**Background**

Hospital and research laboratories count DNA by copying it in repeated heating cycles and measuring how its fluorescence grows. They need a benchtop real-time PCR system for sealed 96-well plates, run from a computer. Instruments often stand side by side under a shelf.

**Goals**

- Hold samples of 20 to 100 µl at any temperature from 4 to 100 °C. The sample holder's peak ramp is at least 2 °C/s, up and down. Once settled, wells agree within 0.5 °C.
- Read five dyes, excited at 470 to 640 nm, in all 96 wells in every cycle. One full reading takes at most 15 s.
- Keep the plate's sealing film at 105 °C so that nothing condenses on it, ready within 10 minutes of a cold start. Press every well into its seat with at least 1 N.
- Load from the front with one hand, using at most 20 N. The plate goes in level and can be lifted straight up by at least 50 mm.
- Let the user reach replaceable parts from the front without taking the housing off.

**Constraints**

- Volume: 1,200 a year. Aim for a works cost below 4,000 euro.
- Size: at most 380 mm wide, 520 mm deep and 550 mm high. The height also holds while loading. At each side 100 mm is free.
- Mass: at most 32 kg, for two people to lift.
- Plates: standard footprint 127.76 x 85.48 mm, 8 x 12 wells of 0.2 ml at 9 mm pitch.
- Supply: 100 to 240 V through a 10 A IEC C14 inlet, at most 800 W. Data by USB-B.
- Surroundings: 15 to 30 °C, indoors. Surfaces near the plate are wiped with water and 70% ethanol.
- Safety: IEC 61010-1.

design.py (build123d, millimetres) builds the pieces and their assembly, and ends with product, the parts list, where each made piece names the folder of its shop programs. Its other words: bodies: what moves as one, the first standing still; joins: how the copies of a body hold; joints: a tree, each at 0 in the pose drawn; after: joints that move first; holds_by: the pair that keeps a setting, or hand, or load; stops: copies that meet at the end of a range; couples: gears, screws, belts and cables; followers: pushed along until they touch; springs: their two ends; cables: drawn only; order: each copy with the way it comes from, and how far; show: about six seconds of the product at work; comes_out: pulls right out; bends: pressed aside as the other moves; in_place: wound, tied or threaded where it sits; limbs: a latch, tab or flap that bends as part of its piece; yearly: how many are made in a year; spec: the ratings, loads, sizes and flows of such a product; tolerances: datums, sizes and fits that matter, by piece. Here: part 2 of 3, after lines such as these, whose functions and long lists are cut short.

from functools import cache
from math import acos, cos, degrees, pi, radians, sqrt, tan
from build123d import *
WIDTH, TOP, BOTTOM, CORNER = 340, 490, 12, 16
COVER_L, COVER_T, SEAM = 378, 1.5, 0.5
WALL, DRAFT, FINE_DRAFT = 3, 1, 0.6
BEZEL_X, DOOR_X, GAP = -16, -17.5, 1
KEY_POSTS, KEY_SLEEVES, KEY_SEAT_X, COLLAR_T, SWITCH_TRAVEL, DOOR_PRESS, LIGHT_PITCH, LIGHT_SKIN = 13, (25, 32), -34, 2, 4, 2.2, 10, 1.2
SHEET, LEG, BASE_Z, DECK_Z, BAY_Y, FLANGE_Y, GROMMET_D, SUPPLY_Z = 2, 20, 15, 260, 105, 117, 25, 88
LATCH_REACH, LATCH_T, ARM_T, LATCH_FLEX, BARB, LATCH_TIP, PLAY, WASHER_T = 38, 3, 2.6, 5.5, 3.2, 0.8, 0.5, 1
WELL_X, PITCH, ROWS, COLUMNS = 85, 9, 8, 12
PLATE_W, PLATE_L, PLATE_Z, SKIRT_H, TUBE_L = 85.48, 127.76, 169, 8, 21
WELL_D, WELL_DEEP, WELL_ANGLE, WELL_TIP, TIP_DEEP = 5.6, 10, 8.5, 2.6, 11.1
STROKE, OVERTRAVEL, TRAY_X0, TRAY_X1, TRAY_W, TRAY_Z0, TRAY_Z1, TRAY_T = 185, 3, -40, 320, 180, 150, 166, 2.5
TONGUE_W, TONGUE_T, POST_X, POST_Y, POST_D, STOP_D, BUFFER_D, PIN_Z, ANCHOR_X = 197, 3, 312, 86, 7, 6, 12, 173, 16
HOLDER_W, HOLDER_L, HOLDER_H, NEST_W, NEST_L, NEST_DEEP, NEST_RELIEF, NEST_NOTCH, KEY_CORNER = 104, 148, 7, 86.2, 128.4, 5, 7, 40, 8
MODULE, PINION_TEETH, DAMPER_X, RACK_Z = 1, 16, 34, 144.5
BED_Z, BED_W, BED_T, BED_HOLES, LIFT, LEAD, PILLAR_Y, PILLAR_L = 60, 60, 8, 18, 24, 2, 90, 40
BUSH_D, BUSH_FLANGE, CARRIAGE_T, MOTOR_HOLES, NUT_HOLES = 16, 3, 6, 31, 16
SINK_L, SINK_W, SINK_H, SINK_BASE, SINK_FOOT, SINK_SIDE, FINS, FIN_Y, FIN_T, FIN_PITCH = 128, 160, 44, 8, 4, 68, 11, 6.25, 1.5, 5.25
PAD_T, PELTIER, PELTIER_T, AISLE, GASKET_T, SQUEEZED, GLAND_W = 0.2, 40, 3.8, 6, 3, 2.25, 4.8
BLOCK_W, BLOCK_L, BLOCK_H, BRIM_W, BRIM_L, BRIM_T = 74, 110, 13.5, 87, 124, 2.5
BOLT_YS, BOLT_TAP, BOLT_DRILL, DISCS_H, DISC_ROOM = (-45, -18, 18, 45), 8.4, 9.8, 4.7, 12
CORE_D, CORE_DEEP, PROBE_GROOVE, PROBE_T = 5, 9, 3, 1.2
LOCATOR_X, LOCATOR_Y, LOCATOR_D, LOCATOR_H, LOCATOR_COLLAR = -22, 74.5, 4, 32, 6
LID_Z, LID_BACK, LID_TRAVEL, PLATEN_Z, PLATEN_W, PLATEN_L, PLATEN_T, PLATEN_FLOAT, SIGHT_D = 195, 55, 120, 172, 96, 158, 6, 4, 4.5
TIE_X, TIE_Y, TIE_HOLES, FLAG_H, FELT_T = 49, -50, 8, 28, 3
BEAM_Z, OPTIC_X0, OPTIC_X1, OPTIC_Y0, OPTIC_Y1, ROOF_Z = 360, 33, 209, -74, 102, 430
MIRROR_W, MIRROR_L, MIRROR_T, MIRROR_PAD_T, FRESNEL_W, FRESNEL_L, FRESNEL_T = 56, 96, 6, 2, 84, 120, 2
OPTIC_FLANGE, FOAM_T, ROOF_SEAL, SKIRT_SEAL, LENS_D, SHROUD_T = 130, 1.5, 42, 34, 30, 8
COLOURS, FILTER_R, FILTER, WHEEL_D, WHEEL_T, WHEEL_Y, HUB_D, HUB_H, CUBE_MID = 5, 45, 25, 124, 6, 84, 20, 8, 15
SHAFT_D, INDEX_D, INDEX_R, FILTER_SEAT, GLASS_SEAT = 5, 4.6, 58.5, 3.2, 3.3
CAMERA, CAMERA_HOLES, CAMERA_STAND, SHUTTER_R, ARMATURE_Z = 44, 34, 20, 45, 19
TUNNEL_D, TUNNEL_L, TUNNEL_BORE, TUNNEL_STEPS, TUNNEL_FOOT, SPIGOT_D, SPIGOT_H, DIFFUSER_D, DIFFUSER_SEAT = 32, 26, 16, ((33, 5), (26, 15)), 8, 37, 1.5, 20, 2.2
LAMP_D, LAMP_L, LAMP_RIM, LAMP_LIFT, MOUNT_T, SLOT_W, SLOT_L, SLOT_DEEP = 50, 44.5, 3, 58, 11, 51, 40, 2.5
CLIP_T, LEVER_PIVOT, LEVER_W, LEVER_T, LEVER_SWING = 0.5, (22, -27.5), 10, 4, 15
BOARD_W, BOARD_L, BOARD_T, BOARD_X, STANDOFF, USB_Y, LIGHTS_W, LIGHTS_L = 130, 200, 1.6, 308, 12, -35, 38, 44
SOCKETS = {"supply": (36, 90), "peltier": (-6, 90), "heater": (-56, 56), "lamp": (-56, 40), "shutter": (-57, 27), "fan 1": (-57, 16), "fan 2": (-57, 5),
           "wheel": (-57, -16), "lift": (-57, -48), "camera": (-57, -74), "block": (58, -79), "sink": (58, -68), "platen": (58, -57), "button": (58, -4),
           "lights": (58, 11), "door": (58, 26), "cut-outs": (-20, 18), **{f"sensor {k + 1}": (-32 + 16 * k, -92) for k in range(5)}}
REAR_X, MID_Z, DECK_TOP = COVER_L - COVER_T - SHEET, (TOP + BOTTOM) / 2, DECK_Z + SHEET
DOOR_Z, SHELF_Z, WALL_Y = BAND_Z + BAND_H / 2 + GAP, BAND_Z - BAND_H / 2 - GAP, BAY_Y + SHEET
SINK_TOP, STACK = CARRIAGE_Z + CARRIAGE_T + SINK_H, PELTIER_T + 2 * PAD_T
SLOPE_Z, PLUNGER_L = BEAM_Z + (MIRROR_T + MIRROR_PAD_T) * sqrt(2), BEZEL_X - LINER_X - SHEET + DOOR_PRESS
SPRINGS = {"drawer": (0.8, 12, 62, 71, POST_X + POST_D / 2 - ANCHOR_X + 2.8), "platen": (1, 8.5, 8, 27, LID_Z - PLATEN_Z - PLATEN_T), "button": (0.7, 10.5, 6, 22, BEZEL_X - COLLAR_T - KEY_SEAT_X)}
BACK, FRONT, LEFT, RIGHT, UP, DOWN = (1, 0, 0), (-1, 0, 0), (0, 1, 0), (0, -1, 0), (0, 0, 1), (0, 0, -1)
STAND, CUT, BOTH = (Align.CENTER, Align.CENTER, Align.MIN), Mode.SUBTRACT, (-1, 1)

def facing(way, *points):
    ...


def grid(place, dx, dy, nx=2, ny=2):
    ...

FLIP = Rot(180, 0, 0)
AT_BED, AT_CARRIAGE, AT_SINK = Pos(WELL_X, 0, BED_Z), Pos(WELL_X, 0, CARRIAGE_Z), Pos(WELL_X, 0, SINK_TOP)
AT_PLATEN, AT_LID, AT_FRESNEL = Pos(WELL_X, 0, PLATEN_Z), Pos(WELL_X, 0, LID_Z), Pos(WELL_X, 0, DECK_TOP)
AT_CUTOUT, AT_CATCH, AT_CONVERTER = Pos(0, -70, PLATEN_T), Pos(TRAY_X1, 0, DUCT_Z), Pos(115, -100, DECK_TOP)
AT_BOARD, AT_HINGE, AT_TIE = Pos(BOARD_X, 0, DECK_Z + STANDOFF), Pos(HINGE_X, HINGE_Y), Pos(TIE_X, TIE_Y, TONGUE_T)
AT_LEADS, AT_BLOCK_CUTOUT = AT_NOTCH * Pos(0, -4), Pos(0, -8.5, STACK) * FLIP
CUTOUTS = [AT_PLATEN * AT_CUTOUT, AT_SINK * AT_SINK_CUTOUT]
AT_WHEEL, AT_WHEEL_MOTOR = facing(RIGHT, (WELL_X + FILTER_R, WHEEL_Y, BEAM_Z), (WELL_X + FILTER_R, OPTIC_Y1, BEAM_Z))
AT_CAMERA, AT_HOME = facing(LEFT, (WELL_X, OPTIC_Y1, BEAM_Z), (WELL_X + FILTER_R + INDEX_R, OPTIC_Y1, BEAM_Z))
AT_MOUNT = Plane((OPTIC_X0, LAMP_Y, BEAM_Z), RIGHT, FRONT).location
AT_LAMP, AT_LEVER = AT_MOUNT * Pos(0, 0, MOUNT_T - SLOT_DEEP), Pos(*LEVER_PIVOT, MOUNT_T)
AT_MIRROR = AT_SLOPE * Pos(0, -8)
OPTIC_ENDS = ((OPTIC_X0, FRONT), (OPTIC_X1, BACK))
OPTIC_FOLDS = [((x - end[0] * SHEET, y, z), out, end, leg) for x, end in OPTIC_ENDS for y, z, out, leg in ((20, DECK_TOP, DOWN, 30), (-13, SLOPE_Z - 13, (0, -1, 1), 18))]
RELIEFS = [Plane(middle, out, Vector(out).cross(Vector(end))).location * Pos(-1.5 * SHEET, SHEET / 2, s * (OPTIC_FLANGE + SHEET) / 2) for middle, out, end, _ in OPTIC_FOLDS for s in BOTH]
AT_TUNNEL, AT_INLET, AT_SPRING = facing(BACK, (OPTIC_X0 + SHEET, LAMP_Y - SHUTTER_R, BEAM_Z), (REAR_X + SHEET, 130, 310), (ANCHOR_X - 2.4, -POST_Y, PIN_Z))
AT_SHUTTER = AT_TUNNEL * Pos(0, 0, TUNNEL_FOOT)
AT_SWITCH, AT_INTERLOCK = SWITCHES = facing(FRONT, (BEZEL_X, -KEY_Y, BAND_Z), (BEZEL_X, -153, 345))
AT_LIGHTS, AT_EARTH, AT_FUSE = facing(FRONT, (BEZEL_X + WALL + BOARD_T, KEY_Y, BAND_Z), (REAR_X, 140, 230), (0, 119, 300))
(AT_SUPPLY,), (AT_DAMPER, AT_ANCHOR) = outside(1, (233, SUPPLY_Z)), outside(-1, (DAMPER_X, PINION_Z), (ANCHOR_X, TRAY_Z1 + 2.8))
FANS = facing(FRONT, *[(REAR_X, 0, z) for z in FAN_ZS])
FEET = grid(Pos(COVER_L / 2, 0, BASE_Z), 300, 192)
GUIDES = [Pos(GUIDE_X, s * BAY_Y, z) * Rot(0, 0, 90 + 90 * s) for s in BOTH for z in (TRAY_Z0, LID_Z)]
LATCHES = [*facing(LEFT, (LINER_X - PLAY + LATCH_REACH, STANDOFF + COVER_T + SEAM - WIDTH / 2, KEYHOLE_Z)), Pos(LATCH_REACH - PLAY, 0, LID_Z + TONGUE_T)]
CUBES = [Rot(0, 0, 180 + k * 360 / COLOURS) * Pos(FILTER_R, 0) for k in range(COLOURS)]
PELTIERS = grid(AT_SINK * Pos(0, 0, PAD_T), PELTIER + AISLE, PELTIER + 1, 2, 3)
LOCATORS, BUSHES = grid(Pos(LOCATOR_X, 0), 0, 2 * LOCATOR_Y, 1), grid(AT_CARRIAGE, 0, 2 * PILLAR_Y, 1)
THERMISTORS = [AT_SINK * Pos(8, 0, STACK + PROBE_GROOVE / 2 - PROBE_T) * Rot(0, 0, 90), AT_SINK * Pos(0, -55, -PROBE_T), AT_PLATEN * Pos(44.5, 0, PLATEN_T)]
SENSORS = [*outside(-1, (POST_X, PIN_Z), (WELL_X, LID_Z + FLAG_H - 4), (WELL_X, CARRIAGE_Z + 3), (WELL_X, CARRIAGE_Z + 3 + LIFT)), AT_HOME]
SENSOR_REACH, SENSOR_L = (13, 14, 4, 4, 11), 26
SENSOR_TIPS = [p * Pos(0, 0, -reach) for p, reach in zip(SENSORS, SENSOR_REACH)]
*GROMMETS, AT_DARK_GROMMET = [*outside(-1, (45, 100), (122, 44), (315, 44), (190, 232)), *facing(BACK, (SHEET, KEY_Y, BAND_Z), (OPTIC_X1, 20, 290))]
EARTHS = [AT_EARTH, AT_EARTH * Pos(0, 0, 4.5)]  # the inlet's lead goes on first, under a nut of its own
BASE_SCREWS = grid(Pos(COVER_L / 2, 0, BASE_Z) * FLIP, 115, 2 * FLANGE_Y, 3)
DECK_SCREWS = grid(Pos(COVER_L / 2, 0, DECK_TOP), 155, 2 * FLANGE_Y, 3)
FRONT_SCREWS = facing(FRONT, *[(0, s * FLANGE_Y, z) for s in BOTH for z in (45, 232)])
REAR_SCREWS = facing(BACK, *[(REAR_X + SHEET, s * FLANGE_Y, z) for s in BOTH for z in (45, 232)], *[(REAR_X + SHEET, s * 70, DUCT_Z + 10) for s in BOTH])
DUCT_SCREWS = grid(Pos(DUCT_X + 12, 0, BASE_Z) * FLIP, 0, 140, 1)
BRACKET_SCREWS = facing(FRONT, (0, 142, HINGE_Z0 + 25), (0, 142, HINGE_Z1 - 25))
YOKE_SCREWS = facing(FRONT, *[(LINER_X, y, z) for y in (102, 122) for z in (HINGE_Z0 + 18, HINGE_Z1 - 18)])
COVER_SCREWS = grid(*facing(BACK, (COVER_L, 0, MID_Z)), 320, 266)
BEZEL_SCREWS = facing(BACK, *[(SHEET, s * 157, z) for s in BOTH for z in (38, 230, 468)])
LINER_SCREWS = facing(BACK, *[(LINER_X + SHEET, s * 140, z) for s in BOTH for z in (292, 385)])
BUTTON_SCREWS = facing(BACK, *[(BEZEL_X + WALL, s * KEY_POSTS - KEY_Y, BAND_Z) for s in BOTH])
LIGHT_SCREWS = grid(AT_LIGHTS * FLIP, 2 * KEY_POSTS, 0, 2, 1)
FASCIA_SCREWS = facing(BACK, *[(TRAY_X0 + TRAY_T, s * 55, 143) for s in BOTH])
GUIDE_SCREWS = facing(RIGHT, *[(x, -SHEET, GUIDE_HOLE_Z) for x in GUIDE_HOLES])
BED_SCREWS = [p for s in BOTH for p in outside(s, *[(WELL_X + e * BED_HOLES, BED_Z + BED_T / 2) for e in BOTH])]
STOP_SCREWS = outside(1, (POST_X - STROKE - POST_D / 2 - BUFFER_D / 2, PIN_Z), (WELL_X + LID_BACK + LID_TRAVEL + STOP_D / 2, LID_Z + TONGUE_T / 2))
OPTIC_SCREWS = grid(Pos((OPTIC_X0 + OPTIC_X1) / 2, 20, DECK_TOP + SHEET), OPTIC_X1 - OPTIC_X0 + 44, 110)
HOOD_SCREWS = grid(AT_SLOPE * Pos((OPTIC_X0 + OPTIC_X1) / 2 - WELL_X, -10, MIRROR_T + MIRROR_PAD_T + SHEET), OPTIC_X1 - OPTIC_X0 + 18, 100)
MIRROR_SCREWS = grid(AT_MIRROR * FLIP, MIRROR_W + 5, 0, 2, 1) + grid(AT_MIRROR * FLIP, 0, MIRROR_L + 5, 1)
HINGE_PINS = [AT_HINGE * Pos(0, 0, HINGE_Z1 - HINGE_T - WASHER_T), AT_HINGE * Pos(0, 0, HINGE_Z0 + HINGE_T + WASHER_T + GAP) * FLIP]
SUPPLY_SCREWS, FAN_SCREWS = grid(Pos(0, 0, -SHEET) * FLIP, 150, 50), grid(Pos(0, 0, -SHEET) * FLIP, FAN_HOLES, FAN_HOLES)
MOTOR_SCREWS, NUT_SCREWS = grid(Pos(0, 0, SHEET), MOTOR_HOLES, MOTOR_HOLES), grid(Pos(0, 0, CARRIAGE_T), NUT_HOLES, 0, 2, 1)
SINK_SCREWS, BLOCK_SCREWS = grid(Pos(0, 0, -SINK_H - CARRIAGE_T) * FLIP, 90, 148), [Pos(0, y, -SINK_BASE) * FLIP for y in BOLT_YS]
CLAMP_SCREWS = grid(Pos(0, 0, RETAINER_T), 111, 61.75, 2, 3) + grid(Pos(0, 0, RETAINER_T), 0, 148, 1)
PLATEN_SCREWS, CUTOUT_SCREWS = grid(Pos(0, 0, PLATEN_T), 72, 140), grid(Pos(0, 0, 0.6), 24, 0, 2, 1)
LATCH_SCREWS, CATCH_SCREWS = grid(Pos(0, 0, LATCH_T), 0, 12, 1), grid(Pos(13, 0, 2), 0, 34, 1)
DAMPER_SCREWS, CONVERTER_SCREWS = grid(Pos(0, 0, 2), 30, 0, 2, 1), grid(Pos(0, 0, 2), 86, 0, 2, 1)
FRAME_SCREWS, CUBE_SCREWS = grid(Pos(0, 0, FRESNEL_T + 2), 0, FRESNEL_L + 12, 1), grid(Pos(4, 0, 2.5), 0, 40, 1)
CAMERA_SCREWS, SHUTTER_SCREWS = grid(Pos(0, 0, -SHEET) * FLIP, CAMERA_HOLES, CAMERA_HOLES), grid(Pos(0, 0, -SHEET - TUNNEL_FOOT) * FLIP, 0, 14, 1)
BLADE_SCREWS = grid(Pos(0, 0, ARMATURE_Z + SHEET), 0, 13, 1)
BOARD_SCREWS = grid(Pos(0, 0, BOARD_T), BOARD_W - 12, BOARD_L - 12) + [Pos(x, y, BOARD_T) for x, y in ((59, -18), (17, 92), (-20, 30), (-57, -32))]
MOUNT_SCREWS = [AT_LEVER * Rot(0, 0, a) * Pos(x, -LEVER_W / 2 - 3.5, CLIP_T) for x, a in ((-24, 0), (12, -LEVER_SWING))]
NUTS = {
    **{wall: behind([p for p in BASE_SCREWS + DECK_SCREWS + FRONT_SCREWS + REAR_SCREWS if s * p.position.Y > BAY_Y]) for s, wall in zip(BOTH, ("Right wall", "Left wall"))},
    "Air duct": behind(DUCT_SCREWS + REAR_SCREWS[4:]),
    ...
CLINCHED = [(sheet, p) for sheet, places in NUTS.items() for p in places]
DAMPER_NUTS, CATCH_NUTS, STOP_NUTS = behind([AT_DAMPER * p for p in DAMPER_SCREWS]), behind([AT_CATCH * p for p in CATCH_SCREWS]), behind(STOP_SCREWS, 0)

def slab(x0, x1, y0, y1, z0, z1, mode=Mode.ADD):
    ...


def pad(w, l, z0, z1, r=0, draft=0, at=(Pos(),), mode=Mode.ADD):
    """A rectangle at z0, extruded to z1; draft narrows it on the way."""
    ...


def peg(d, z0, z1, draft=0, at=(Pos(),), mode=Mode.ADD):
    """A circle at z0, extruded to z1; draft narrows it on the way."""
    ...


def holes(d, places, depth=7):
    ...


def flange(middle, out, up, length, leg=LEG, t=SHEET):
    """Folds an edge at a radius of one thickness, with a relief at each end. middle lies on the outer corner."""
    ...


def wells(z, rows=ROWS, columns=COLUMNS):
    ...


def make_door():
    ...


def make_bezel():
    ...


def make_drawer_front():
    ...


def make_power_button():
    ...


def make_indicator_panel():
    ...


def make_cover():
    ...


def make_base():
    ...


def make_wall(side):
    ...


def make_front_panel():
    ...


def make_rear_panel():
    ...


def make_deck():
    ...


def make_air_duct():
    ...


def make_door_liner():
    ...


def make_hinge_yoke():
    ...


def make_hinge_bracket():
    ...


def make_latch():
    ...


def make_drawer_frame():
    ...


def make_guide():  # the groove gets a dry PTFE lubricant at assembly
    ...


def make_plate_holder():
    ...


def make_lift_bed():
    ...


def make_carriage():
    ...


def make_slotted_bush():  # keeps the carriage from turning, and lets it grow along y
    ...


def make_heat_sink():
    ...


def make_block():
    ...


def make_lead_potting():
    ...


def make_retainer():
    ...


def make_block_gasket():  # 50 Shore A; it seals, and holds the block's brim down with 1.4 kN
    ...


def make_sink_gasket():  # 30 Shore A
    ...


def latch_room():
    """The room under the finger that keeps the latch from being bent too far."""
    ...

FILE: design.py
def make_cover_housing():
    front, w, l = SHEET - WELL_X, BLOCK_W + 2, BLOCK_L + 2
    top, low = DECK_Z - FELT_T - 0.2 - LID_Z, PLATEN_Z + PLATEN_T + PLATEN_FLOAT - LID_Z
    latch = [AT_LID.inverse() * LATCHES[1] * p for p in LATCH_SCREWS]
    with BuildPart() as housing:
        pad(LID_BACK - front, TONGUE_W, 0, TONGUE_T, 3, at=[Pos((LID_BACK + front) / 2, 0)])
        pad(w + 6, l + 6, TONGUE_T, top, 5, FINE_DRAFT)  # light shaft; the clamped plate lifts it against the felt
        pad(w + 5, l + 5, 0, low, 4.5, FINE_DRAFT)
        pad(2.2, TRAY_W, TONGUE_T, 15, draft=FINE_DRAFT, at=grid(Pos(), 54, 0, 2, 1))
        pad(2.4, 50, TONGUE_T, 18, draft=FINE_DRAFT, at=grid(Pos(front + 8, 0), 0, 90, 1))  # finger grips
        pad(6, 2.6, TONGUE_T, FLAG_H, draft=FINE_DRAFT, at=[Pos(0, 2 - TRAY_W / 2)])  # the sensor sees this flag only with the cover forward
        pad(6, 13, TONGUE_T, 12, draft=FINE_DRAFT, at=[Pos(front + 3, 4.5)])
        add(latch_room(), mode=CUT)
        pad(w + 1, l + 1, top, low, 3, FINE_DRAFT, mode=CUT)
        peg(6.5, -LATCH_T - TONGUE_T, -11, DRAFT, latch)
        holes(2.3, latch, 11)
        holes(6, PLATEN_SCREWS)  # the platen floats onto the locating pins
        holes(3.5, grid(AT_TIE, 0, TIE_HOLES, 1))
    return housing.part


def make_platen():
    with BuildPart() as platen:
        pad(PLATEN_W, PLATEN_L, 0, PLATEN_T, 6)
        holes(SIGHT_D, wells(PLATEN_T))  # pitch 9
        peg(LOCATOR_D + 0.4, 0, PLATEN_T, at=LOCATORS, mode=CUT)
        holes(4, PLATEN_SCREWS)
        holes(3, [AT_CUTOUT * p for p in CUTOUT_SCREWS])
    return platen.part


# Optics
def make_optics_housing():
    with BuildPart() as housing:
        slab(OPTIC_X0, OPTIC_X1, OPTIC_Y1 - SHEET, OPTIC_Y1, DECK_TOP, ROOF_Z - GAP)
        for x, out in OPTIC_ENDS:
            flange((x, OPTIC_Y1, (DECK_TOP + ROOF_Z - GAP) / 2), out, RIGHT, ROOF_Z - GAP - DECK_TOP, OPTIC_Y1 - OPTIC_Y0 - GAP)
        split(bisect_by=Plane((0, 0, SLOPE_Z), z_dir=(0, 1, -1)))
        for middle, out, end, leg in OPTIC_FOLDS:
            flange(middle, out, end, OPTIC_FLANGE, leg)
        holes(4.8, OPTIC_SCREWS)
        holes(5.4, NUTS["Optics housing"])
        holes(3.4, [AT_WHEEL_MOTOR * p for p in MOTOR_SCREWS] + [AT_CAMERA * p for p in CAMERA_SCREWS] + [AT_SHUTTER * p for p in SHUTTER_SCREWS])
        holes(22.2, [AT_WHEEL_MOTOR * FLIP])  # NEMA 17 pilot
        holes(32, [AT_CAMERA])
        holes(SPIGOT_D + 0.3, [AT_MOUNT])
        holes(5, SENSORS)
        holes(16, [AT_DARK_GROMMET])
    return housing.part


def make_optics_hood():
    folds = [(ROOF_Z - SLOPE_Z, ROOF_Z), (OPTIC_Y0, SLOPE_Z + OPTIC_Y0)]
    with BuildPart() as hood:
        with BuildSketch(Plane.YZ.offset(OPTIC_X0 - 16)) as section:
            Polygon((OPTIC_Y1, ROOF_Z), *folds, (OPTIC_Y0, DECK_TOP), (OPTIC_Y1, DECK_TOP), align=None)
            inside = fillet([section.vertices().sort_by_distance(p)[0] for p in folds], SHEET)
            offset(amount=SHEET)
            add(inside, mode=CUT)
            with Locations((OPTIC_Y1, DECK_TOP + SEAM)):
                Rectangle(WIDTH, TOP, align=(Align.MAX, Align.MIN), mode=Mode.INTERSECT)
        extrude(amount=OPTIC_X1 - OPTIC_X0 + 32)
        holes(5, HOOD_SCREWS)
        holes(4.2, MIRROR_SCREWS, 12)
    return hood.part


def make_hood_seal(width):  # shuts light out between hood and housing
    with BuildPart() as seal:
        pad(OPTIC_X1 - OPTIC_X0 + 8, width, 0, FOAM_T, 1)
    return seal.part


def make_shaft_seal():
    with BuildPart() as seal:
        pad(FRESNEL_W + 2, FRESNEL_L + 2, 0, FELT_T, 5)
        pad(FRESNEL_W - 8, FRESNEL_L - 8, 0, FELT_T, 3, mode=CUT)
    return seal.part


def make_lens_shroud():  # keeps light that has passed no filter from the lens
    return ring(LENS_D + 10, LENS_D + 0.1, SHROUD_T)


def make_mirror_pad():
    with BuildPart() as cushion:
        pad(44, 80, 0, MIRROR_PAD_T, 5)
    return cushion.part


def make_lens_frame():
    with BuildPart() as frame:
        pad(FRESNEL_W + 8, FRESNEL_L + 24, 0, FRESNEL_T + 2, 4, 2)
        pad(FRESNEL_W + 0.8, FRESNEL_L + 0.8, 0, FRESNEL_T + 0.2, mode=CUT)
        pad(FRESNEL_W - 8, FRESNEL_L - 8, 0, FRESNEL_T + 2, 3, mode=CUT)
        holes(4.8, FRAME_SCREWS)
    return frame.part


def make_filter_wheel():
    with BuildPart() as wheel:
        peg(WHEEL_D, -WHEEL_T, 0)
        peg(HUB_D, 0, HUB_H)
        peg(SHAFT_D, -WHEEL_T, HUB_H, mode=CUT)
        holes(FILTER + 0.3, CUBES, FILTER_SEAT)
        holes(FILTER - 3, CUBES)
        holes(3, [c * p for c in CUBES for p in CUBE_SCREWS], 10)
        holes(INDEX_D, [Pos(INDEX_R, 0)])  # index
        holes(4, facing(BACK, (HUB_D / 2, 0, HUB_H / 2)), HUB_D / 2)
    return wheel.part


def make_filter_cube():
    foot, top = CUBE_MID - FILTER / 2, 29
    with BuildPart() as cube:
        pad(31.6, 30, 0, top, 1.5, FINE_DRAFT)
        pad(10, 50, 0, foot, 3, at=[Pos(4, 0)])
        pad(6, FILTER, 0, foot, at=[Pos(15, 0)])  # the excitation filter stands here
        with BuildPart(mode=CUT):  # the dichroic lies on two ledges at 45 degrees
            pad(27.6, 26, top, 0, draft=FINE_DRAFT)
            split(bisect_by=Plane((0, 0, CUBE_MID), z_dir=(1, 0, 1)).offset(-1))
        pad(27.6, 22.6, top, 0, draft=FINE_DRAFT, mode=CUT)
        pad(8, 21, top, foot + 2, draft=FINE_DRAFT, at=[Pos(15, 0)], mode=CUT)
        holes(3.4, CUBE_SCREWS)
    return cube.part


def make_light_tunnel():  # narrows with the lamp's beam, whose focus lies on the diffuser at its end
    beam = [Pos(SHUTTER_R, 0)]
    with BuildPart() as tunnel:
        with BuildSketch(), Locations((SHUTTER_R / 2, 0)):
            SlotCenterToCenter(SHUTTER_R, SPIGOT_D + 4)
        extrude(amount=TUNNEL_FOOT)
        peg(TUNNEL_D, 0, TUNNEL_L, at=beam)
        peg(SPIGOT_D, 0, -SPIGOT_H, at=beam)
        for d, z in (*TUNNEL_STEPS, (TUNNEL_BORE, TUNNEL_L)):
            peg(d, -SPIGOT_H, z, at=beam, mode=CUT)
        peg(DIFFUSER_D + 0.3, TUNNEL_L - DIFFUSER_SEAT, TUNNEL_L, at=beam, mode=CUT)
        peg(3.4, 0, -TUNNEL_FOOT - SHEET, at=[Pos(0, 0, TUNNEL_FOOT) * p for p in SHUTTER_SCREWS], mode=CUT)
    return tunnel.part


def make_shutter_blade():
    with BuildPart() as blade:
        pad(SHUTTER_R, 8, ARMATURE_Z, ARMATURE_Z + SHEET, at=[Pos(SHUTTER_R / 2, 0)])
        for d, x in ((22, 0), (TUNNEL_D, SHUTTER_R)):
            peg(d, ARMATURE_Z, ARMATURE_Z + SHEET, at=[Pos(x, 0)])
        holes(3.4, BLADE_SCREWS)
    return blade.part


def make_camera_mount():
    with BuildPart() as mount:
        pad(CAMERA, CAMERA, 0, CAMERA_STAND, 4)
        peg(32, 0, CAMERA_STAND, mode=CUT)
        holes(3.4, CAMERA_SCREWS, CAMERA_STAND + SHEET)
    return mount.part


def lamp_plate(t, slot_w, slot_end, slot_deep):
    """The outline of mount and clip, with the slot that the lamp slides down."""
    pad(70, 76, 0, t, 3, at=[Pos(3, -8)])
    with BuildSketch(Plane.XY.offset(t)) as slot, Locations((0, slot_end + (slot_w + SLOT_L) / 2)):
        SlotCenterToCenter(SLOT_L, slot_w, rotation=90)
    extrude(slot.sketch, -slot_deep, mode=CUT)
    holes(4.5, MOUNT_SCREWS, 15)


def make_lamp_mount():
    with BuildPart() as mount:
        lamp_plate(MOUNT_T, SLOT_W, -LAMP_D / 2, SLOT_DEEP)  # MR16 rim, 50.7 at most
        peg(40, 0, MOUNT_T, mode=CUT)
        peg(45.6, 0, GLASS_SEAT, mode=CUT)  # heat glass
        holes(4, [AT_LEVER], MOUNT_T)
    return mount.part


def make_lamp_clip():
    with BuildPart() as clip:
        lamp_plate(MOUNT_T, LAMP_D - 4, -LAMP_D / 2 - 1.5, MOUNT_T)
        with BuildSketch(Plane.YZ):  # the arms' tips are bent up to lead the rim in
            with BuildLine():
                knee = Vector(8, CLIP_T / 2)
                FilletPolyline((-LAMP_D, CLIP_T / 2), knee, knee + Vector(7, 0).rotate(Axis.Z, 25), radius=5.5 * CLIP_T)
            trace(line_width=CLIP_T)
        extrude(amount=LAMP_D, both=True, mode=Mode.INTERSECT)
        holes(6, [AT_LEVER], MOUNT_T)
    return clip.part


def make_lamp_lever():
    with BuildPart() as lever:
        slab(-28, 40, -LEVER_W / 2, LEVER_W / 2, 0, LEVER_T)
        flange((40, 0, 0), BACK, UP, LEVER_W, 34, LEVER_T)
        peg(LEVER_W + LEVER_T, 0, LEVER_T)
        peg(5.2, 0, LEVER_T, mode=CUT)
    return lever.part


# Boards and springs
def make_controller_board():
    with BuildPart() as board:
        pad(BOARD_W, BOARD_L, 0, BOARD_T)
        holes(3.2, BOARD_SCREWS)
    return board.part


def make_light_board():
    with BuildPart() as board:
        pad(LIGHTS_W, LIGHTS_L, 0, BOARD_T)
        holes(4.5, grid(Pos(0, 0, BOARD_T), 2 * KEY_POSTS, 0, 2, 1))
    return board.part


def make_spring(name):
    wire, outer, _, free, fitted = SPRINGS[name]
    with BuildPart() as spring:
        add(ring(outer, outer - 2 * wire, fitted))
        if free < fitted:  # the eyes of its hooks
            holes(outer - 2 * wire - 0.02, facing(LEFT, *[(0, outer, z) for z in ((outer - wire) / 2, fitted - (outer - wire) / 2)]), 2 * outer)
    return spring.part


# Bought parts: their outsides and mounting sizes
def turned(*steps, bore=0):
    """Round steps (d, z0, z1) on one axis."""
    with BuildPart() as part:
        for step in steps:
            peg(*step)
        if bore:
            Hole(bore / 2)
    return part.part


def ring(d, bore, h):
    return turned((d, 0, h), bore=bore)


def tile(w, l, h):
    return Box(w, l, h, align=STAND)


def screw(d, length, head_d, head_h, dome, shoulder=(0, 0)):
    with BuildPart() as part:
        top = shoulder[1] + head_h
        peg(head_d, shoulder[1], top)
        fillet(part.edges().sort_by(Axis.Z)[-1], dome)
        if shoulder[1]:
            peg(shoulder[0], 0, shoulder[1])
        peg(d, 0, -length)
        with BuildSketch(Plane.XY.offset(top)):
            RegularPolygon(0.36 * d, 6)
        extrude(amount=-0.6 * head_h, mode=CUT)
    return part.part


def cross_screw(d, length, head_d, head_h, ferrule=0):
    with BuildPart() as part:
        peg(head_d, ferrule, head_h)
        fillet(part.edges().sort_by(Axis.Z)[-1], head_d / 5)
        peg(head_d - 2, 0, head_h / 2)
        peg(d, 0, -length)
        pad(head_d / 2, head_d / 10, head_h, head_h - head_d / 5, at=[Pos(), Rot(0, 0, 90)], mode=CUT)
    return part.part


def nut(d, flats, h):
    with BuildPart() as part:
        with BuildSketch():
            RegularPolygon(flats / 2, 6, major_radius=False)
            Circle(d / 2, mode=CUT)
        extrude(amount=h)
    return part.part


def make_plate():  # semi-skirted
    with BuildPart() as plate:
        pad(PLATE_W, PLATE_L, 0, -SKIRT_H, 3)
        pad(PLATE_W - 2, PLATE_L - 2, -1, -SKIRT_H, 2, mode=CUT)
        peg(6, -1, 11 - TUBE_L, at=wells(0))
        peg(6, 11 - TUBE_L, -TUBE_L, WELL_ANGLE, wells(0))
        peg(5.4, 0, 1 - TUBE_L, 4.5, wells(0), CUT)
    return plate.part


def make_locating_pin():
    return turned((LOCATOR_D, -SINK_BASE, LOCATOR_H - 2), (LOCATOR_COLLAR, 0, COLLAR_T), (LOCATOR_D, LOCATOR_H - 2, LOCATOR_H, 30))


def make_foil_heater():
    with BuildPart() as foil:
        pad(BLOCK_W - 1, BLOCK_L - 1, 0, 0.3, 3)
        holes(5, wells(1))
    return foil.part


def make_cutout():
    with BuildPart() as cutout:
        pad(32, 8, 0, 0.6, 3)
        peg(16, 0, 11)
        pad(16, 4.8, 11, 11.8)
        holes(3.4, CUTOUT_SCREWS)
    return cutout.part


def make_stepper(length, shaft_d):
    with BuildPart() as motor:
        pad(42.3, 42.3, 0, -length)
        chamfer(motor.edges().filter_by(Axis.Z), 4.5)
        peg(22, 0, 2)
        peg(shaft_d + 0.2, 2, -7, mode=CUT)
        holes(3, MOTOR_SCREWS, SHEET + 4.5)
    return motor.part


def make_wheel_shaft():
    with BuildPart() as shaft:
        peg(4.98, -6.8, 24)
        slab(2, 3, -3, 3, 9, 24, CUT)
    return shaft.part


def make_lift_nut():
    with BuildPart() as part:
        add(turned((10.2, -5, 10), (22, -3.5, 0), bore=8.1))
        holes(3, NUT_SCREWS, 12)
    return part.part


def make_fan_frame():
    with BuildPart() as frame:
        pad(120, 120, 0, 38, 6)
        peg(115.6, 0, 38, mode=CUT)
        pad(118, 4.6, 0, 4.5, at=[Pos(), Rot(0, 0, 90)])
        peg(54, 0, 4.5)
        peg(8, 0, 25)
        holes(4.3, FAN_SCREWS, 40)
    return frame.part


def make_fan_rotor():
    with BuildPart() as rotor:
        peg(54, 4.7, 37)
        pad(30, 36, -0.8, 0.8, at=[Rot(0, 0, 72 * k) * Pos(37, 0, 21) * Rot(40, 0, 0) for k in range(5)])
        peg(8.1, 4.7, 25.2, mode=CUT)
    return rotor.part


def make_supply():
    with BuildPart() as supply:
        pad(225, 124, 0, 41)
        slab(95.5, 113, -62, 62, 28, 41, CUT)
        peg(6.5, 28, 30.5, at=grid(Pos(104, 0), 0, 9.5, 1, 9))
        holes(4, SUPPLY_SCREWS, 7)
    return supply.part


def make_converter():
    with BuildPart() as converter:
        pad(74, 40, 0, 26, 2)
        pad(96, 14, 0, 2, 3)
        holes(4.8, CONVERTER_SCREWS)
    return converter.part


def make_inlet():
    with BuildPart() as inlet:
        pad(31, 51.5, 0, 3, 2)
        pad(27.1, 47.1, 0, -24, 2.3)
        pad(28.7, 8, -SHEET - 0.1, -8, draft=10)
        pad(24.6, 16.6, 3, -13.5, 3, at=[Pos(0, -13.5)], mode=CUT)
        pad(2, 4, -32, 1.5, at=[Pos(-7, -15.5), Pos(7, -15.5), Pos(0, -11.5)])
        pad(18, 12, 3, 5.5, 1, at=[Pos(0, 15)])
    return inlet.part


def make_fuse_holder():
    with BuildPart() as holder:
        add(turned((17, 0, 7), (11.8, 0, -36)))
        pad(12.9, 11.9, 0, -7, 5.8)
        pad(14, 5, -SHEET - 0.1, -7, draft=8)
        pad(4.8, 0.8, -35, -44, at=[Pos(0, -4), Pos(0, 4)])
        pad(8, 1.6, 7, 5.5, mode=CUT)
    return holder.part


def make_damper():
    with BuildPart() as damper:
        pad(38, 22, 0, 2, 6)
        peg(16, 0, -14.5)
        peg(4.1, -4, -14.5, mode=CUT)
        peg(12.2, -4, -8, mode=CUT)
        holes(3.4, DAMPER_SCREWS)
    return damper.part


def make_pinion():
    r, angle = MODULE * PINION_TEETH / 2, radians(20)
    flank = []
    for radius in (r - 1.25 * MODULE, r * cos(angle), r - 0.25 * MODULE, r, r + 0.5 * MODULE, r + MODULE):
        roll = acos(min(r * cos(angle) / radius, 1))
        flank.append((radius, degrees(1.5 / PINION_TEETH + tan(angle) - angle - tan(roll) + roll)))
    tooth = [(radius, -a) for radius, a in flank] + flank[::-1]
    with BuildPart() as pinion:
        with BuildSketch(Plane.XY.offset(-14.7)):
            Polygon(*[Vector(radius, 0).rotate(Axis.Z, a + k * 360 / PINION_TEETH) for k in range(PINION_TEETH) for radius, a in tooth], align=None)
        extrude(amount=-4.6)
        peg(4, -4.2, -14.7)
        peg(12, -4.1, -7.9)
    return pinion.part


def make_catch_body():
    with BuildPart() as body:
        slab(OVERTRAVEL, 40, -12, 12, 0, 8.5)  # its face ends the drawer's overtravel
        pad(12, 42, 0, 2, 3, at=[Pos(13, 0)])
        slab(0, 24, -3.1, 3.1, 2.9, 7.1, CUT)
        slab(0, 18, 5, 12, 2.9, 7.1, CUT)
        pad(6.4, 3.4, 0, -2, 1.6, at=CATCH_SCREWS, mode=CUT)  # slots, to centre the nest over the block
    return body.part


def make_catch_hook():
    with BuildPart() as hook:
        with BuildSketch(Plane.XY.offset(3)):
            Polygon((15, 7), (15, 10), (-9, 10), (-9, 7), (-4, 3.5), (-TRAY_T, 3.5), (-TRAY_T, 7), align=None)
        extrude(amount=4)
    return hook.part


def make_screw_hook():
    with BuildPart() as hook:
        peg(4, 6, POST_Y - WALL_Y - 2.1)
        peg(3.98, 0, 14, at=facing(LEFT, (0, 0, POST_Y - WALL_Y)))
        with Locations((0, 14, POST_Y - WALL_Y)):
            Sphere(3)
    return hook.part


def make_switch():
    with BuildPart() as switch:
        add(turned((11, 0, COLLAR_T), (8, 0, -14)))
        pad(6, 0.6, -14, -19)
        peg(4.1, COLLAR_T, -SWITCH_TRAVEL - 3.3, mode=CUT)
    return switch.part


def make_cable_tie():  # without its head
    with BuildPart() as tie:
        for size, r, mode in ((TIE_HOLES + 1, 1.5, Mode.ADD), (TIE_HOLES - 1, 0.5, CUT)):
            pad(size, size, -1.25, 1.25, r, at=facing(BACK, (0, 0, 0.5 - TIE_HOLES / 2)), mode=mode)
    return tie.part


def make_camera():
    with BuildPart() as camera:
        pad(CAMERA, CAMERA, 0, 38, 4)
        peg(25.4, 0, 8, mode=CUT)  # C-mount
        holes(3, CAMERA_SCREWS, 12)
    return camera.part


def make_shutter():
    with BuildPart() as shutter:
        peg(22, 0, 14)
        peg(3.1, 14, 7, mode=CUT)
        holes(3, SHUTTER_SCREWS, SHEET + TUNNEL_FOOT + 5)
    return shutter.part


def make_armature():
    with BuildPart() as armature:
        add(turned((3, 7.2, 15), (20, 14.3, ARMATURE_Z)))
        holes(3, BLADE_SCREWS)
    return armature.part


def make_lamp():
    with BuildPart() as lamp:
        with BuildSketch(Plane.XZ):
            with BuildLine():
                Polyline((0, 24), (6, 24), (21, 0), (LAMP_D / 2, 0), (LAMP_D / 2, LAMP_RIM), (22.5, LAMP_RIM))
                RadiusArc((22.5, LAMP_RIM), (8, 27), -40)
                Polyline((8, 27), (0, 27), (0, 24))
            make_face()
        revolve(axis=Axis.Z)
        peg(8, 24, 8)
        pad(15, 9, 27, LAMP_L - 5, 1)
        peg(1.5, LAMP_L - 5, LAMP_L, at=grid(Pos(), 5.3, 0, 2, 1))
    return lamp.part


def make_lamp_socket():
    with BuildPart() as socket:
        peg(17, LAMP_L - 5, LAMP_L + 2)
        peg(1.5, LAMP_L - 5, LAMP_L + 0.5, at=grid(Pos(), 5.3, 0, 2, 1), mode=CUT)
    return socket.part


if __name__ == "__main__":
    m3 = {n: screw(3, n, 5.5, 3, 0.3) for n in (6, 8, 10, 14, 30)}
    m4 = {n: screw(4, n, 7.6, 2.2, 1.9) for n in (6, 10)}
    tapping, sensor, standoff = cross_screw(4.2, 13, 8, 3.5), turned((5, 0, SENSOR_L)), ring(4.2, 3, STANDOFF)
    clinch, guide, latch, cube = turned((7.9, 0, 2), (5.4, 0, -0.9), bore=4), make_guide(), make_latch(), make_filter_cube()
    small_clinch, serrated, washer = turned((6.3, 0, 1.5), (4.2, 0, -0.9), bore=3), ring(8, 4.3, 0.5), ring(10, 5.3, WASHER_T)
    assembly = Compound(children=[
        Pos() * make_base(),  # Base-1
        Pos() * make_cover(),  # Cover-1
        Pos() * make_bezel(),  # Bezel-1
        Pos() * make_door(),  # Door-1
        Pos() * make_drawer_front(),  # Drawer front-1
        Pos() * make_power_button(),  # Power button-1
        Pos() * make_indicator_panel(),  # Indicator panel-1
        Pos() * make_wall(-1),  # Right wall-1
        Pos() * make_wall(1),  # Left wall-1
        Pos() * make_front_panel(),  # Front panel-1
        Pos() * make_rear_panel(),  # Rear panel-1
        Pos() * make_deck(),  # Deck-1
        Pos() * make_air_duct(),  # Air duct-1
        Pos() * make_door_liner(),  # Door liner-1
        Pos() * make_hinge_yoke(),  # Hinge yoke-1
        Pos() * make_hinge_bracket(),  # Hinge bracket-1
        *[p * latch for p in LATCHES],  # Latch
        *[p * guide for p in GUIDES],  # Guide
        Pos() * make_drawer_frame(),  # Drawer frame-1
        Pos(WELL_X, 0, TRAY_Z1 - HOLDER_H) * make_plate_holder(),  # Plate holder-1
        Pos(WELL_X, 0, PLATE_Z) * make_plate(),  # PCR plate-1

        AT_SPRING * make_spring("drawer"),  # Drawer spring-1
        AT_ANCHOR * make_screw_hook(),  # Spring hook-1
        AT_ANCHOR * nut(4, 7, 3.2),  # Hook nut-1
        AT_DAMPER * make_damper(),  # Damper-1
        AT_DAMPER * make_pinion(),  # Damper pinion-1
        STOP_SCREWS[0] * Pos(0, 0, -25) * ring(BUFFER_D, STOP_D - 0.1, 19),  # Buffer-1
        AT_CATCH * make_catch_body(),  # Push latch-1
        AT_CATCH * make_catch_hook(),  # Push latch hook-1
        AT_CATCH * Pos(10, 0, 3) * tile(20, 6, 4),  # Push latch plunger-1
        AT_BED * make_lift_bed(),  # Lift bed-1
        AT_BED * make_stepper(40, 8),  # Lift motor-1
        AT_BED * turned((8, -6.8, 50)),  # Lead screw-1
        AT_CARRIAGE * make_lift_nut(),  # Lift nut-1
        AT_CARRIAGE * make_carriage(),  # Carriage-1
        BUSHES[0] * turned((22, -BUSH_FLANGE, 0), (BUSH_D + 0.04, 0, PILLAR_L - LIFT - BUSH_FLANGE), bore=10.04),  # Lift bush-1
        BUSHES[1] * make_slotted_bush(),  # Slotted bush-1
        *[p * screw(8, 13, 16, 7, 0.6, (9.97, PILLAR_L)) for p in grid(AT_BED * Pos(0, 0, BED_T), 0, 2 * PILLAR_Y, 1)],  # Lift pillar
        AT_SINK * make_heat_sink(),  # Heat sink-1
        *[AT_SINK * p * make_locating_pin() for p in LOCATORS],  # Locating pin
        *[p * tile(PELTIER, 3 * PELTIER + 2, PAD_T) for z in (0, STACK - PAD_T) for p in grid(AT_SINK * Pos(0, 0, z), PELTIER + AISLE, 0, 2, 1)],  # Graphite pad
        *[p * tile(PELTIER, PELTIER, PELTIER_T) for p in PELTIERS],  # Peltier module
        AT_SINK * Pos(0, 0, STACK) * make_block(),  # Block-1
        AT_SINK * AT_BLOCK_CUTOUT * tile(5.4, 13.5, 2.4),  # Block cut-out-1
        *[AT_SINK * p * washer for p in BLOCK_SCREWS],  # Block washer
        *[AT_SINK * p * Pos(0, 0, WASHER_T) * ring(10, 5.2, DISCS_H) for p in BLOCK_SCREWS],  # Disc spring stack
        *[AT_SINK * p * Pos(0, 0, WASHER_T + DISCS_H) * screw(5, 25, 8.5, 5, 0.4) for p in BLOCK_SCREWS],  # Block screw
        AT_SINK * Pos(0, 0, STACK + BRIM_T) * make_block_gasket(),  # Block gasket-1
        AT_SINK * Pos(0, 0, -SQUEEZED) * make_sink_gasket(),  # Sink gasket-1
        AT_SINK * make_retainer(),  # Retainer-1
        AT_SINK * make_lead_potting(),  # Lead potting-1
        *[p * tile(2, 8, PROBE_T) for p in THERMISTORS],  # Thermistor
        AT_LID * make_cover_housing(),  # Heated cover housing-1
        AT_PLATEN * make_platen(),  # Platen-1
        AT_PLATEN * Pos(0, 0, PLATEN_T) * make_foil_heater(),  # Foil heater-1
        AT_PLATEN * Pos(0, 0, PLATEN_T + 0.3) * tile(BLOCK_W - 4, BLOCK_L - 4, 1.1),  # Platen window-1
        CUTOUTS[0] * make_cutout(),  # Thermal cut-out-1
        CUTOUTS[1] * make_cutout(),  # Sink cut-out-1
        AT_LID * AT_TIE * make_cable_tie(),  # Cable tie-1
        *[AT_PLATEN * p * make_spring("platen") for p in PLATEN_SCREWS],  # Platen spring
        *[AT_PLATEN * p * screw(4, 6, 9, 4, 0.4, (5, 20)) for p in PLATEN_SCREWS],  # Platen screw
        AT_FRESNEL * tile(FRESNEL_W, FRESNEL_L, FRESNEL_T),  # Fresnel lens-1
        AT_FRESNEL * make_lens_frame(),  # Lens frame-1
        Pos(WELL_X, 0, DECK_Z - FELT_T) * make_shaft_seal(),  # Shaft seal-1
        Pos() * make_optics_housing(),  # Optics housing-1
        Pos() * make_optics_hood(),  # Optics hood-1
        *[p * Box(3 * SHEET, SHEET, SHEET) for p in RELIEFS],  # Relief sealant
        Pos((OPTIC_X0 + OPTIC_X1) / 2, OPTIC_Y1 - ROOF_SEAL / 2, ROOF_Z - FOAM_T) * make_hood_seal(ROOF_SEAL),  # Roof seal-1
        Pos((OPTIC_X0 + OPTIC_X1) / 2, OPTIC_Y0, DECK_TOP + SKIRT_SEAL / 2) * Rot(-90, 0, 0) * make_hood_seal(SKIRT_SEAL),  # Skirt seal-1
        AT_MIRROR * Pos(0, 0, MIRROR_T) * make_mirror_pad(),  # Mirror pad-1
        AT_MIRROR * tile(MIRROR_W, MIRROR_L, MIRROR_T),  # Fold mirror-1
        *[p * Pos(0, 0, -10) * ring(4.2, 3, 10) for p in MIRROR_SCREWS],  # Mirror standoff
        *[p * ring(9, 3.2, 0.8) for p in MIRROR_SCREWS],  # Mirror washer
        *[p * Pos(0, 0, 0.8) * m3[6] for p in MIRROR_SCREWS],  # Mirror screw
        AT_WHEEL_MOTOR * make_stepper(34, 5),  # Wheel motor-1
        AT_WHEEL_MOTOR * make_wheel_shaft(),  # Wheel motor shaft-1
        AT_WHEEL * make_filter_wheel(),  # Filter wheel-1
        AT_WHEEL * Pos(HUB_D / 2, 0, HUB_H / 2) * Rot(0, 90, 0) * turned((4, 0, -8)),  # Set screw-1
        *[AT_WHEEL * p * cube for p in CUBES],  # Filter cube
        *[AT_WHEEL * p * Pos(15.65, 0, CUBE_MID) * Rot(0, 90 - FINE_DRAFT, 0) * tile(FILTER, FILTER, 2) for p in CUBES],  # Excitation filter
        *[AT_WHEEL * p * Pos(0, 0, CUBE_MID) * Rot(0, 225, 0) * tile(35.6, FILTER, 1) for p in CUBES],  # Dichroic
        *[AT_WHEEL * p * Pos(0, 0, -FILTER_SEAT) * turned((FILTER, 0, 3)) for p in CUBES],  # Emission filter
        AT_CAMERA * make_camera_mount(),  # Camera mount-1
        AT_CAMERA * Pos(0, 0, CAMERA_STAND) * make_camera(),  # Camera-1
        AT_CAMERA * Pos(0, 0, CAMERA_STAND) * turned((LENS_D, -29, 0), (25.4, 0, 4)),  # Camera lens-1
        AT_CAMERA * Pos(0, 0, WHEEL_Y + WHEEL_T + GAP - OPTIC_Y1) * make_lens_shroud(),  # Lens shroud-1
        AT_TUNNEL * make_light_tunnel(),  # Light tunnel-1
        AT_TUNNEL * Pos(SHUTTER_R, 0, TUNNEL_L - DIFFUSER_SEAT) * turned((DIFFUSER_D, 0, 2)),  # Diffuser-1
        AT_SHUTTER * make_shutter(),  # Shutter solenoid-1
        AT_SHUTTER * make_armature(),  # Solenoid armature-1
        AT_SHUTTER * make_shutter_blade(),  # Shutter blade-1
        AT_MOUNT * make_lamp_mount(),  # Lamp mount-1
        AT_MOUNT * Pos(0, 0, 0.3) * turned((45, 0, 3)),  # Heat glass-1
        AT_MOUNT * Pos(0, 0, MOUNT_T) * make_lamp_clip(),  # Lamp clip-1
        AT_MOUNT * AT_LEVER * Pos(0, 0, CLIP_T) * washer,  # Lever washer-1
        AT_MOUNT * AT_LEVER * Pos(0, 0, CLIP_T + WASHER_T) * make_lamp_lever(),  # Lamp lever-1
        AT_LAMP * make_lamp(),  # Halogen lamp-1
        AT_LAMP * make_lamp_socket(),  # Lamp socket-1
        AT_BOARD * make_controller_board(),  # Controller board-1
        AT_LIGHTS * make_light_board(),  # Light board-1
        AT_SUPPLY * make_supply(),  # Power supply-1
        AT_CONVERTER * make_converter(),  # Converter-1
        AT_INLET * make_inlet(),  # Mains inlet-1
        AT_FUSE * make_fuse_holder(),  # Fuse holder-1
        AT_EARTH * Pos(0, 0, -SHEET) * turned((4, 0, 12)),  # Earth stud-1
        *[p * ring(9, 4.3, 0.8) for p in EARTHS],  # Earth terminal
        *[p * Pos(0, 0, 0.8) * serrated for p in EARTHS],  # Earth washer
        *[p * Pos(0, 0, 1.3) * nut(4, 7, 3.2) for p in EARTHS],  # Earth nut
        AT_SWITCH * make_switch(),  # Power switch-1
        AT_INTERLOCK * make_switch(),  # Door interlock switch-1
        *[p * turned((4, -3.2, PLUNGER_L)) for p in (AT_SWITCH, AT_INTERLOCK * Pos(0, 0, -DOOR_PRESS))],  # Switch plunger
        *[p * Pos(0, 0, -WALL) * Rot(180, 0, a) * nut(8, 13, 4) for p, a in zip(SWITCHES, (30, 0))],  # Switch nut
        AT_SWITCH * Pos(0, 0, COLLAR_T) * make_spring("button"),  # Button spring-1
        *[p * washer for p in BUTTON_SCREWS],  # Button washer
        *[p * washer for p in HINGE_PINS],  # Hinge washer
        *[p * make_fan_frame() for p in FANS],  # Fan
        *[p * make_fan_rotor() for p in FANS],  # Fan rotor
        *[p * sensor for p in SENSOR_TIPS[:2]],  # Sensor
        *[p * sensor for p in SENSOR_TIPS[2:]],  # Inductive sensor
        *[p * nut(5, 8, 2.7) for p in SENSORS],  # Sensor nut
        *[p * turned((GROMMET_D + 3, 0, 1.6), (GROMMET_D - 0.1, 0, -2.1), (GROMMET_D + 0.8, -2.1, -7, 8), bore=20) for p in GROMMETS],  # Grommet
        AT_DARK_GROMMET * turned((19, 0, 1.6), (16, 0, -SHEET), (17.4, -SHEET, -5, 20), bore=2.6),  # Membrane grommet-1
        *[p * (turned((30, 0, -BASE_Z), bore=5.3) - turned((11, -4.2, -BASE_Z))) for p in FEET],  # Foot
        *[p * Pos(0, 0, SHEET) * turned((8.7, 0, 2), (6.4, 0, -0.9), bore=5) for p in FEET],  # Foot nut
        *[p * Pos(0, 0, -4.2) * FLIP * screw(5, 10, 9.5, 2.75, 2.4) for p in FEET],  # Foot screw
        *[p * serrated for p in COVER_SCREWS],  # Cover washer
        *[p * Pos(0, 0, 0.5) * cross_screw(4, 8, 12, 10, 4.5) for p in COVER_SCREWS],  # Cover screw
        *[p * screw(4, 5, 9, 3, 0.4, (5, 8)) for p in HINGE_PINS],  # Hinge screw
        AT_MOUNT * AT_LEVER * screw(4, 5, 9, 3, 0.4, (5, 6)),  # Pivot screw-1
        *[AT_BOARD * p * Pos(0, 0, -BOARD_T - STANDOFF) * standoff for p in BOARD_SCREWS],  # Board standoff
        *[LATCHES[0] * p * Pos(0, 0, -LATCH_T - STANDOFF) * standoff for p in LATCH_SCREWS],  # Latch standoff
        *[p * clinch for _, p in CLINCHED],  # Clinch nut
        *[p * small_clinch for p in DAMPER_NUTS],  # Damper nut
        *[p * small_clinch for p in CATCH_NUTS],  # Push latch nut
        *[p * turned((11, 0, 4), (8.75, 0, -0.9), bore=STOP_D) for p in STOP_NUTS],  # Stop nut
        *[p * m4[6] for p in BASE_SCREWS],  # Base screw
        *[p * m4[6] for p in DUCT_SCREWS],  # Duct screw
        *[p * m4[6] for p in FRONT_SCREWS],  # Front screw
        *[p * m4[6] for p in REAR_SCREWS],  # Rear screw
        *[p * m4[6] for p in DECK_SCREWS],  # Deck screw
        *[p * m4[6] for p in BRACKET_SCREWS],  # Bracket screw
        *[p * m4[6] for p in YOKE_SCREWS],  # Yoke screw
        *[p * m4[6] for p in OPTIC_SCREWS],  # Optics screw
        *[AT_SUPPLY * p * m4[6] for p in SUPPLY_SCREWS],  # Supply screw
        *[AT_CONVERTER * p * m4[6] for p in CONVERTER_SCREWS],  # Converter screw
        *[p * m4[10] for p in HOOD_SCREWS],  # Hood screw
        *[p * m4[10] for p in BED_SCREWS],  # Bed screw
        *[AT_SINK * p * m4[10] for p in SINK_SCREWS],  # Sink screw
        *[AT_FRESNEL * p * m4[10] for p in FRAME_SCREWS],  # Frame screw
        *[AT_SINK * p * ring(9, 4.3, 0.5) for p in CLAMP_SCREWS],  # Spring washer
        *[AT_SINK * p * Pos(0, 0, 0.5) * m4[10] for p in CLAMP_SCREWS],  # Retainer screw
        *[AT_MOUNT * p * screw(4, 16, 7, 4, 0.4) for p in MOUNT_SCREWS],  # Mount screw
        *[p * screw(STOP_D, 25, 10.5, 3.3, 2.8) for p in STOP_SCREWS],  # Stop screw
        *[AT_WHEEL_MOTOR * p * m3[6] for p in MOTOR_SCREWS],  # Wheel motor screw
        *[AT_BOARD * p * m3[6] for p in BOARD_SCREWS],  # Board screw
        *[AT_DAMPER * p * m3[6] for p in DAMPER_SCREWS],  # Damper screw
        *[AT_CATCH * p * m3[6] for p in CATCH_SCREWS],  # Push latch screw
        *[AT_SHUTTER * p * m3[14] for p in SHUTTER_SCREWS],  # Shutter screw
        *[AT_SHUTTER * p * m3[6] for p in BLADE_SCREWS],  # Armature screw
        *[c * p * m3[6] for c in CUTOUTS for p in CUTOUT_SCREWS],  # Cut-out screw
        *[AT_BED * Pos(0, 0, SHEET) * p * m3[8] for p in MOTOR_SCREWS],  # Lift motor screw
        *[AT_WHEEL * c * p * m3[8] for c in CUBES for p in CUBE_SCREWS],  # Cube screw
        *[LATCHES[0] * p * m3[10] for p in LATCH_SCREWS],  # Door latch screw
        *[AT_CARRIAGE * p * m3[10] for p in NUT_SCREWS],  # Carriage screw
        *[AT_CAMERA * p * m3[30] for p in CAMERA_SCREWS],  # Camera screw
        *[p * tapping for p in BEZEL_SCREWS],  # Bezel screw
        *[p * tapping for p in LINER_SCREWS],  # Liner screw
        *[p * tapping for p in FASCIA_SCREWS],  # Drawer screw
        *[p * cross_screw(4.2, 16, 8, 3.5) for p in LIGHT_SCREWS],  # Indicator screw
        *[p * Pos(0, 0, 1) * tapping for p in BUTTON_SCREWS],  # Button screw
        *[g * p * tapping for g in GUIDES for p in GUIDE_SCREWS],  # Guide screw
        *[LATCHES[1] * p * cross_screw(2.9, 9.5, 5.5, 2.4) for p in LATCH_SCREWS],  # Cover latch screw
        *[f * p * cross_screw(5, 12, 9, 3.5) for f in FANS for p in FAN_SCREWS],  # Fan screw
    ])


def made(material, finish, *names, **more):
    return {n: {"folder": n.lower().replace(" ", "_"), "material": material, "finish": finish, **more} for n in names}


def standard(size, *names):
    return {n: {"bought": size} for n in names}


def bought(name, material, finish, grams, *threads, **more):
    return {"bought": name, "material": material, "finish": finish, "grams": grams, **({"threads": list(threads)} if threads else {}), **more}


def thread(male, d, pitch, z0, z1, place=Pos()):
    return {"male": male, "d": d, "pitch": pitch, "from": at(place, 0, 0, z0), "to": at(place, 0, 0, z1)}


def at(place, x=0, y=0, z=0):
    return [round(v, 3) for v in (place * Pos(x, y, z)).position]


def each(*names):
    """Copies: "Foot x4" is all four, "Base" the only one, "Latch-2" that one."""
    copies = []
    for name in names:
        piece, _, count = name.partition(" x")
        copies += [name] if name.rpartition("-")[2].isdigit() else [f"{piece}-{k + 1}" for k in range(int(count or 1))]
    return copies


def put(way, travel, *names):
    return {"put": each(*names), "from": way, "travel": travel}


def stack(way, travel, *names):
    return [put(way, travel, name) for name in names]


def clinched(sheet):
    """A sheet, and its M4 nuts pressed in."""
    return [{"put": each(sheet)}, *[put(list(p.z_axis.direction), 4, f"Clinch nut-{k + 1}") for k, (host, p) in enumerate(CLINCHED) if host == sheet]]


def from_side(*names):
    """In from the right side, behind the front panel's folded edge."""
    return {"put": each(*names), "path": [(0, -30, 0), (30, 0, 0), (0, -60, 0)]}


def unit(name, steps, *path):
    """Built aside, then brought in; path leads from its place outward."""
    return [{"group": name, "steps": steps}, {"put": ["@" + name], "path": path}]


def act(name, joint, grip, point, by, *curve):
    return {"act": name, "joint": joint, "from": curve[0][0], "to": curve[-1][0], "grip": each(grip)[0], "at": list(point), "hold": "Base-1", "by": by, "curve": curve, "source": "worked"}


def wire(d, colour, *points):
    """A lead through points; one that moves with a body names it last."""
    spots = [Vector(*p[:3]) for p in points]
    ways = [(spots[min(k + 1, len(spots) - 1)] - spots[max(k - 1, 0)]).normalized() for k in range(len(spots))]
    return {"d": d, "finish": colour + " plastic", "through": [[p[3] if len(p) > 3 else "frame", list(s), list(w)] for p, s, w in zip(points, spots, ways)]}


def pair(d, apart, socket, *points):
    return [wire(d, colour, *(plug(socket, -s) if socket else []), *[(*(Vector(*p[:3]) + Vector(apart) * s / 2), *p[3:]) for p in points]) for s, colour in zip(BOTH, ("red", "black"))]


def plug(name, pole=0):
    """Up from a socket on the controller, or from its plus (1) or minus (-1) pin."""
    pin = Pos(3.6 * pole, 0) if name in ("supply", "peltier") else Pos(0, (2 if name in ("heater", "lamp") else 1.25) * pole)
    return [at(AT_BOARD * pin, *SOCKETS[name], BOARD_T + z) for z in (0, 26)]


def right_bay(place, *heights):
    """Over the deck's right edge, and along the axis of a grommet or sensor."""
    x, _, z = place.position
    return [(260 + z / 4, -128, 295), ((x + BOARD_X) / 2, -148, (z + DECK_Z) / 2 + 10), *[at(place, 0, 0, h) for h in heights]]


def lift_bay(dx, dz):
    """Through the front grommet, and in a bow past the pillar into the sink's side channel."""
    return [*right_bay(GROMMETS[0] * Pos(dx, dz), *THROUGH), at(AT_SINK, dx - 23, 2 - SINK_W / 2, dz / 2 - 12)]


def terminal(k, out=0):
    return at(AT_SUPPLY, 104 + out, 9.5 * (k - 4), 30.5 + out / 2)


def on_sink(*points):
    return [(*at(AT_SINK, *p), "carriage") for p in points]


def notch(x):
    """Up through the sink and along the potting, into the dry room round the modules."""
    return on_sink(*[at(AT_LEADS, x * spread, y, z) for spread, y, z in ((0.6, 0, -13), (0.6, 0, -6), (1, 6, -4), (1, 11, -2), (1, 11, 1))])


THROUGH, LID_IN = (28, 8, -1, -9), [(*at(AT_LID * AT_TIE, x, 0, -5), "heated cover") for x in (22, 0)]
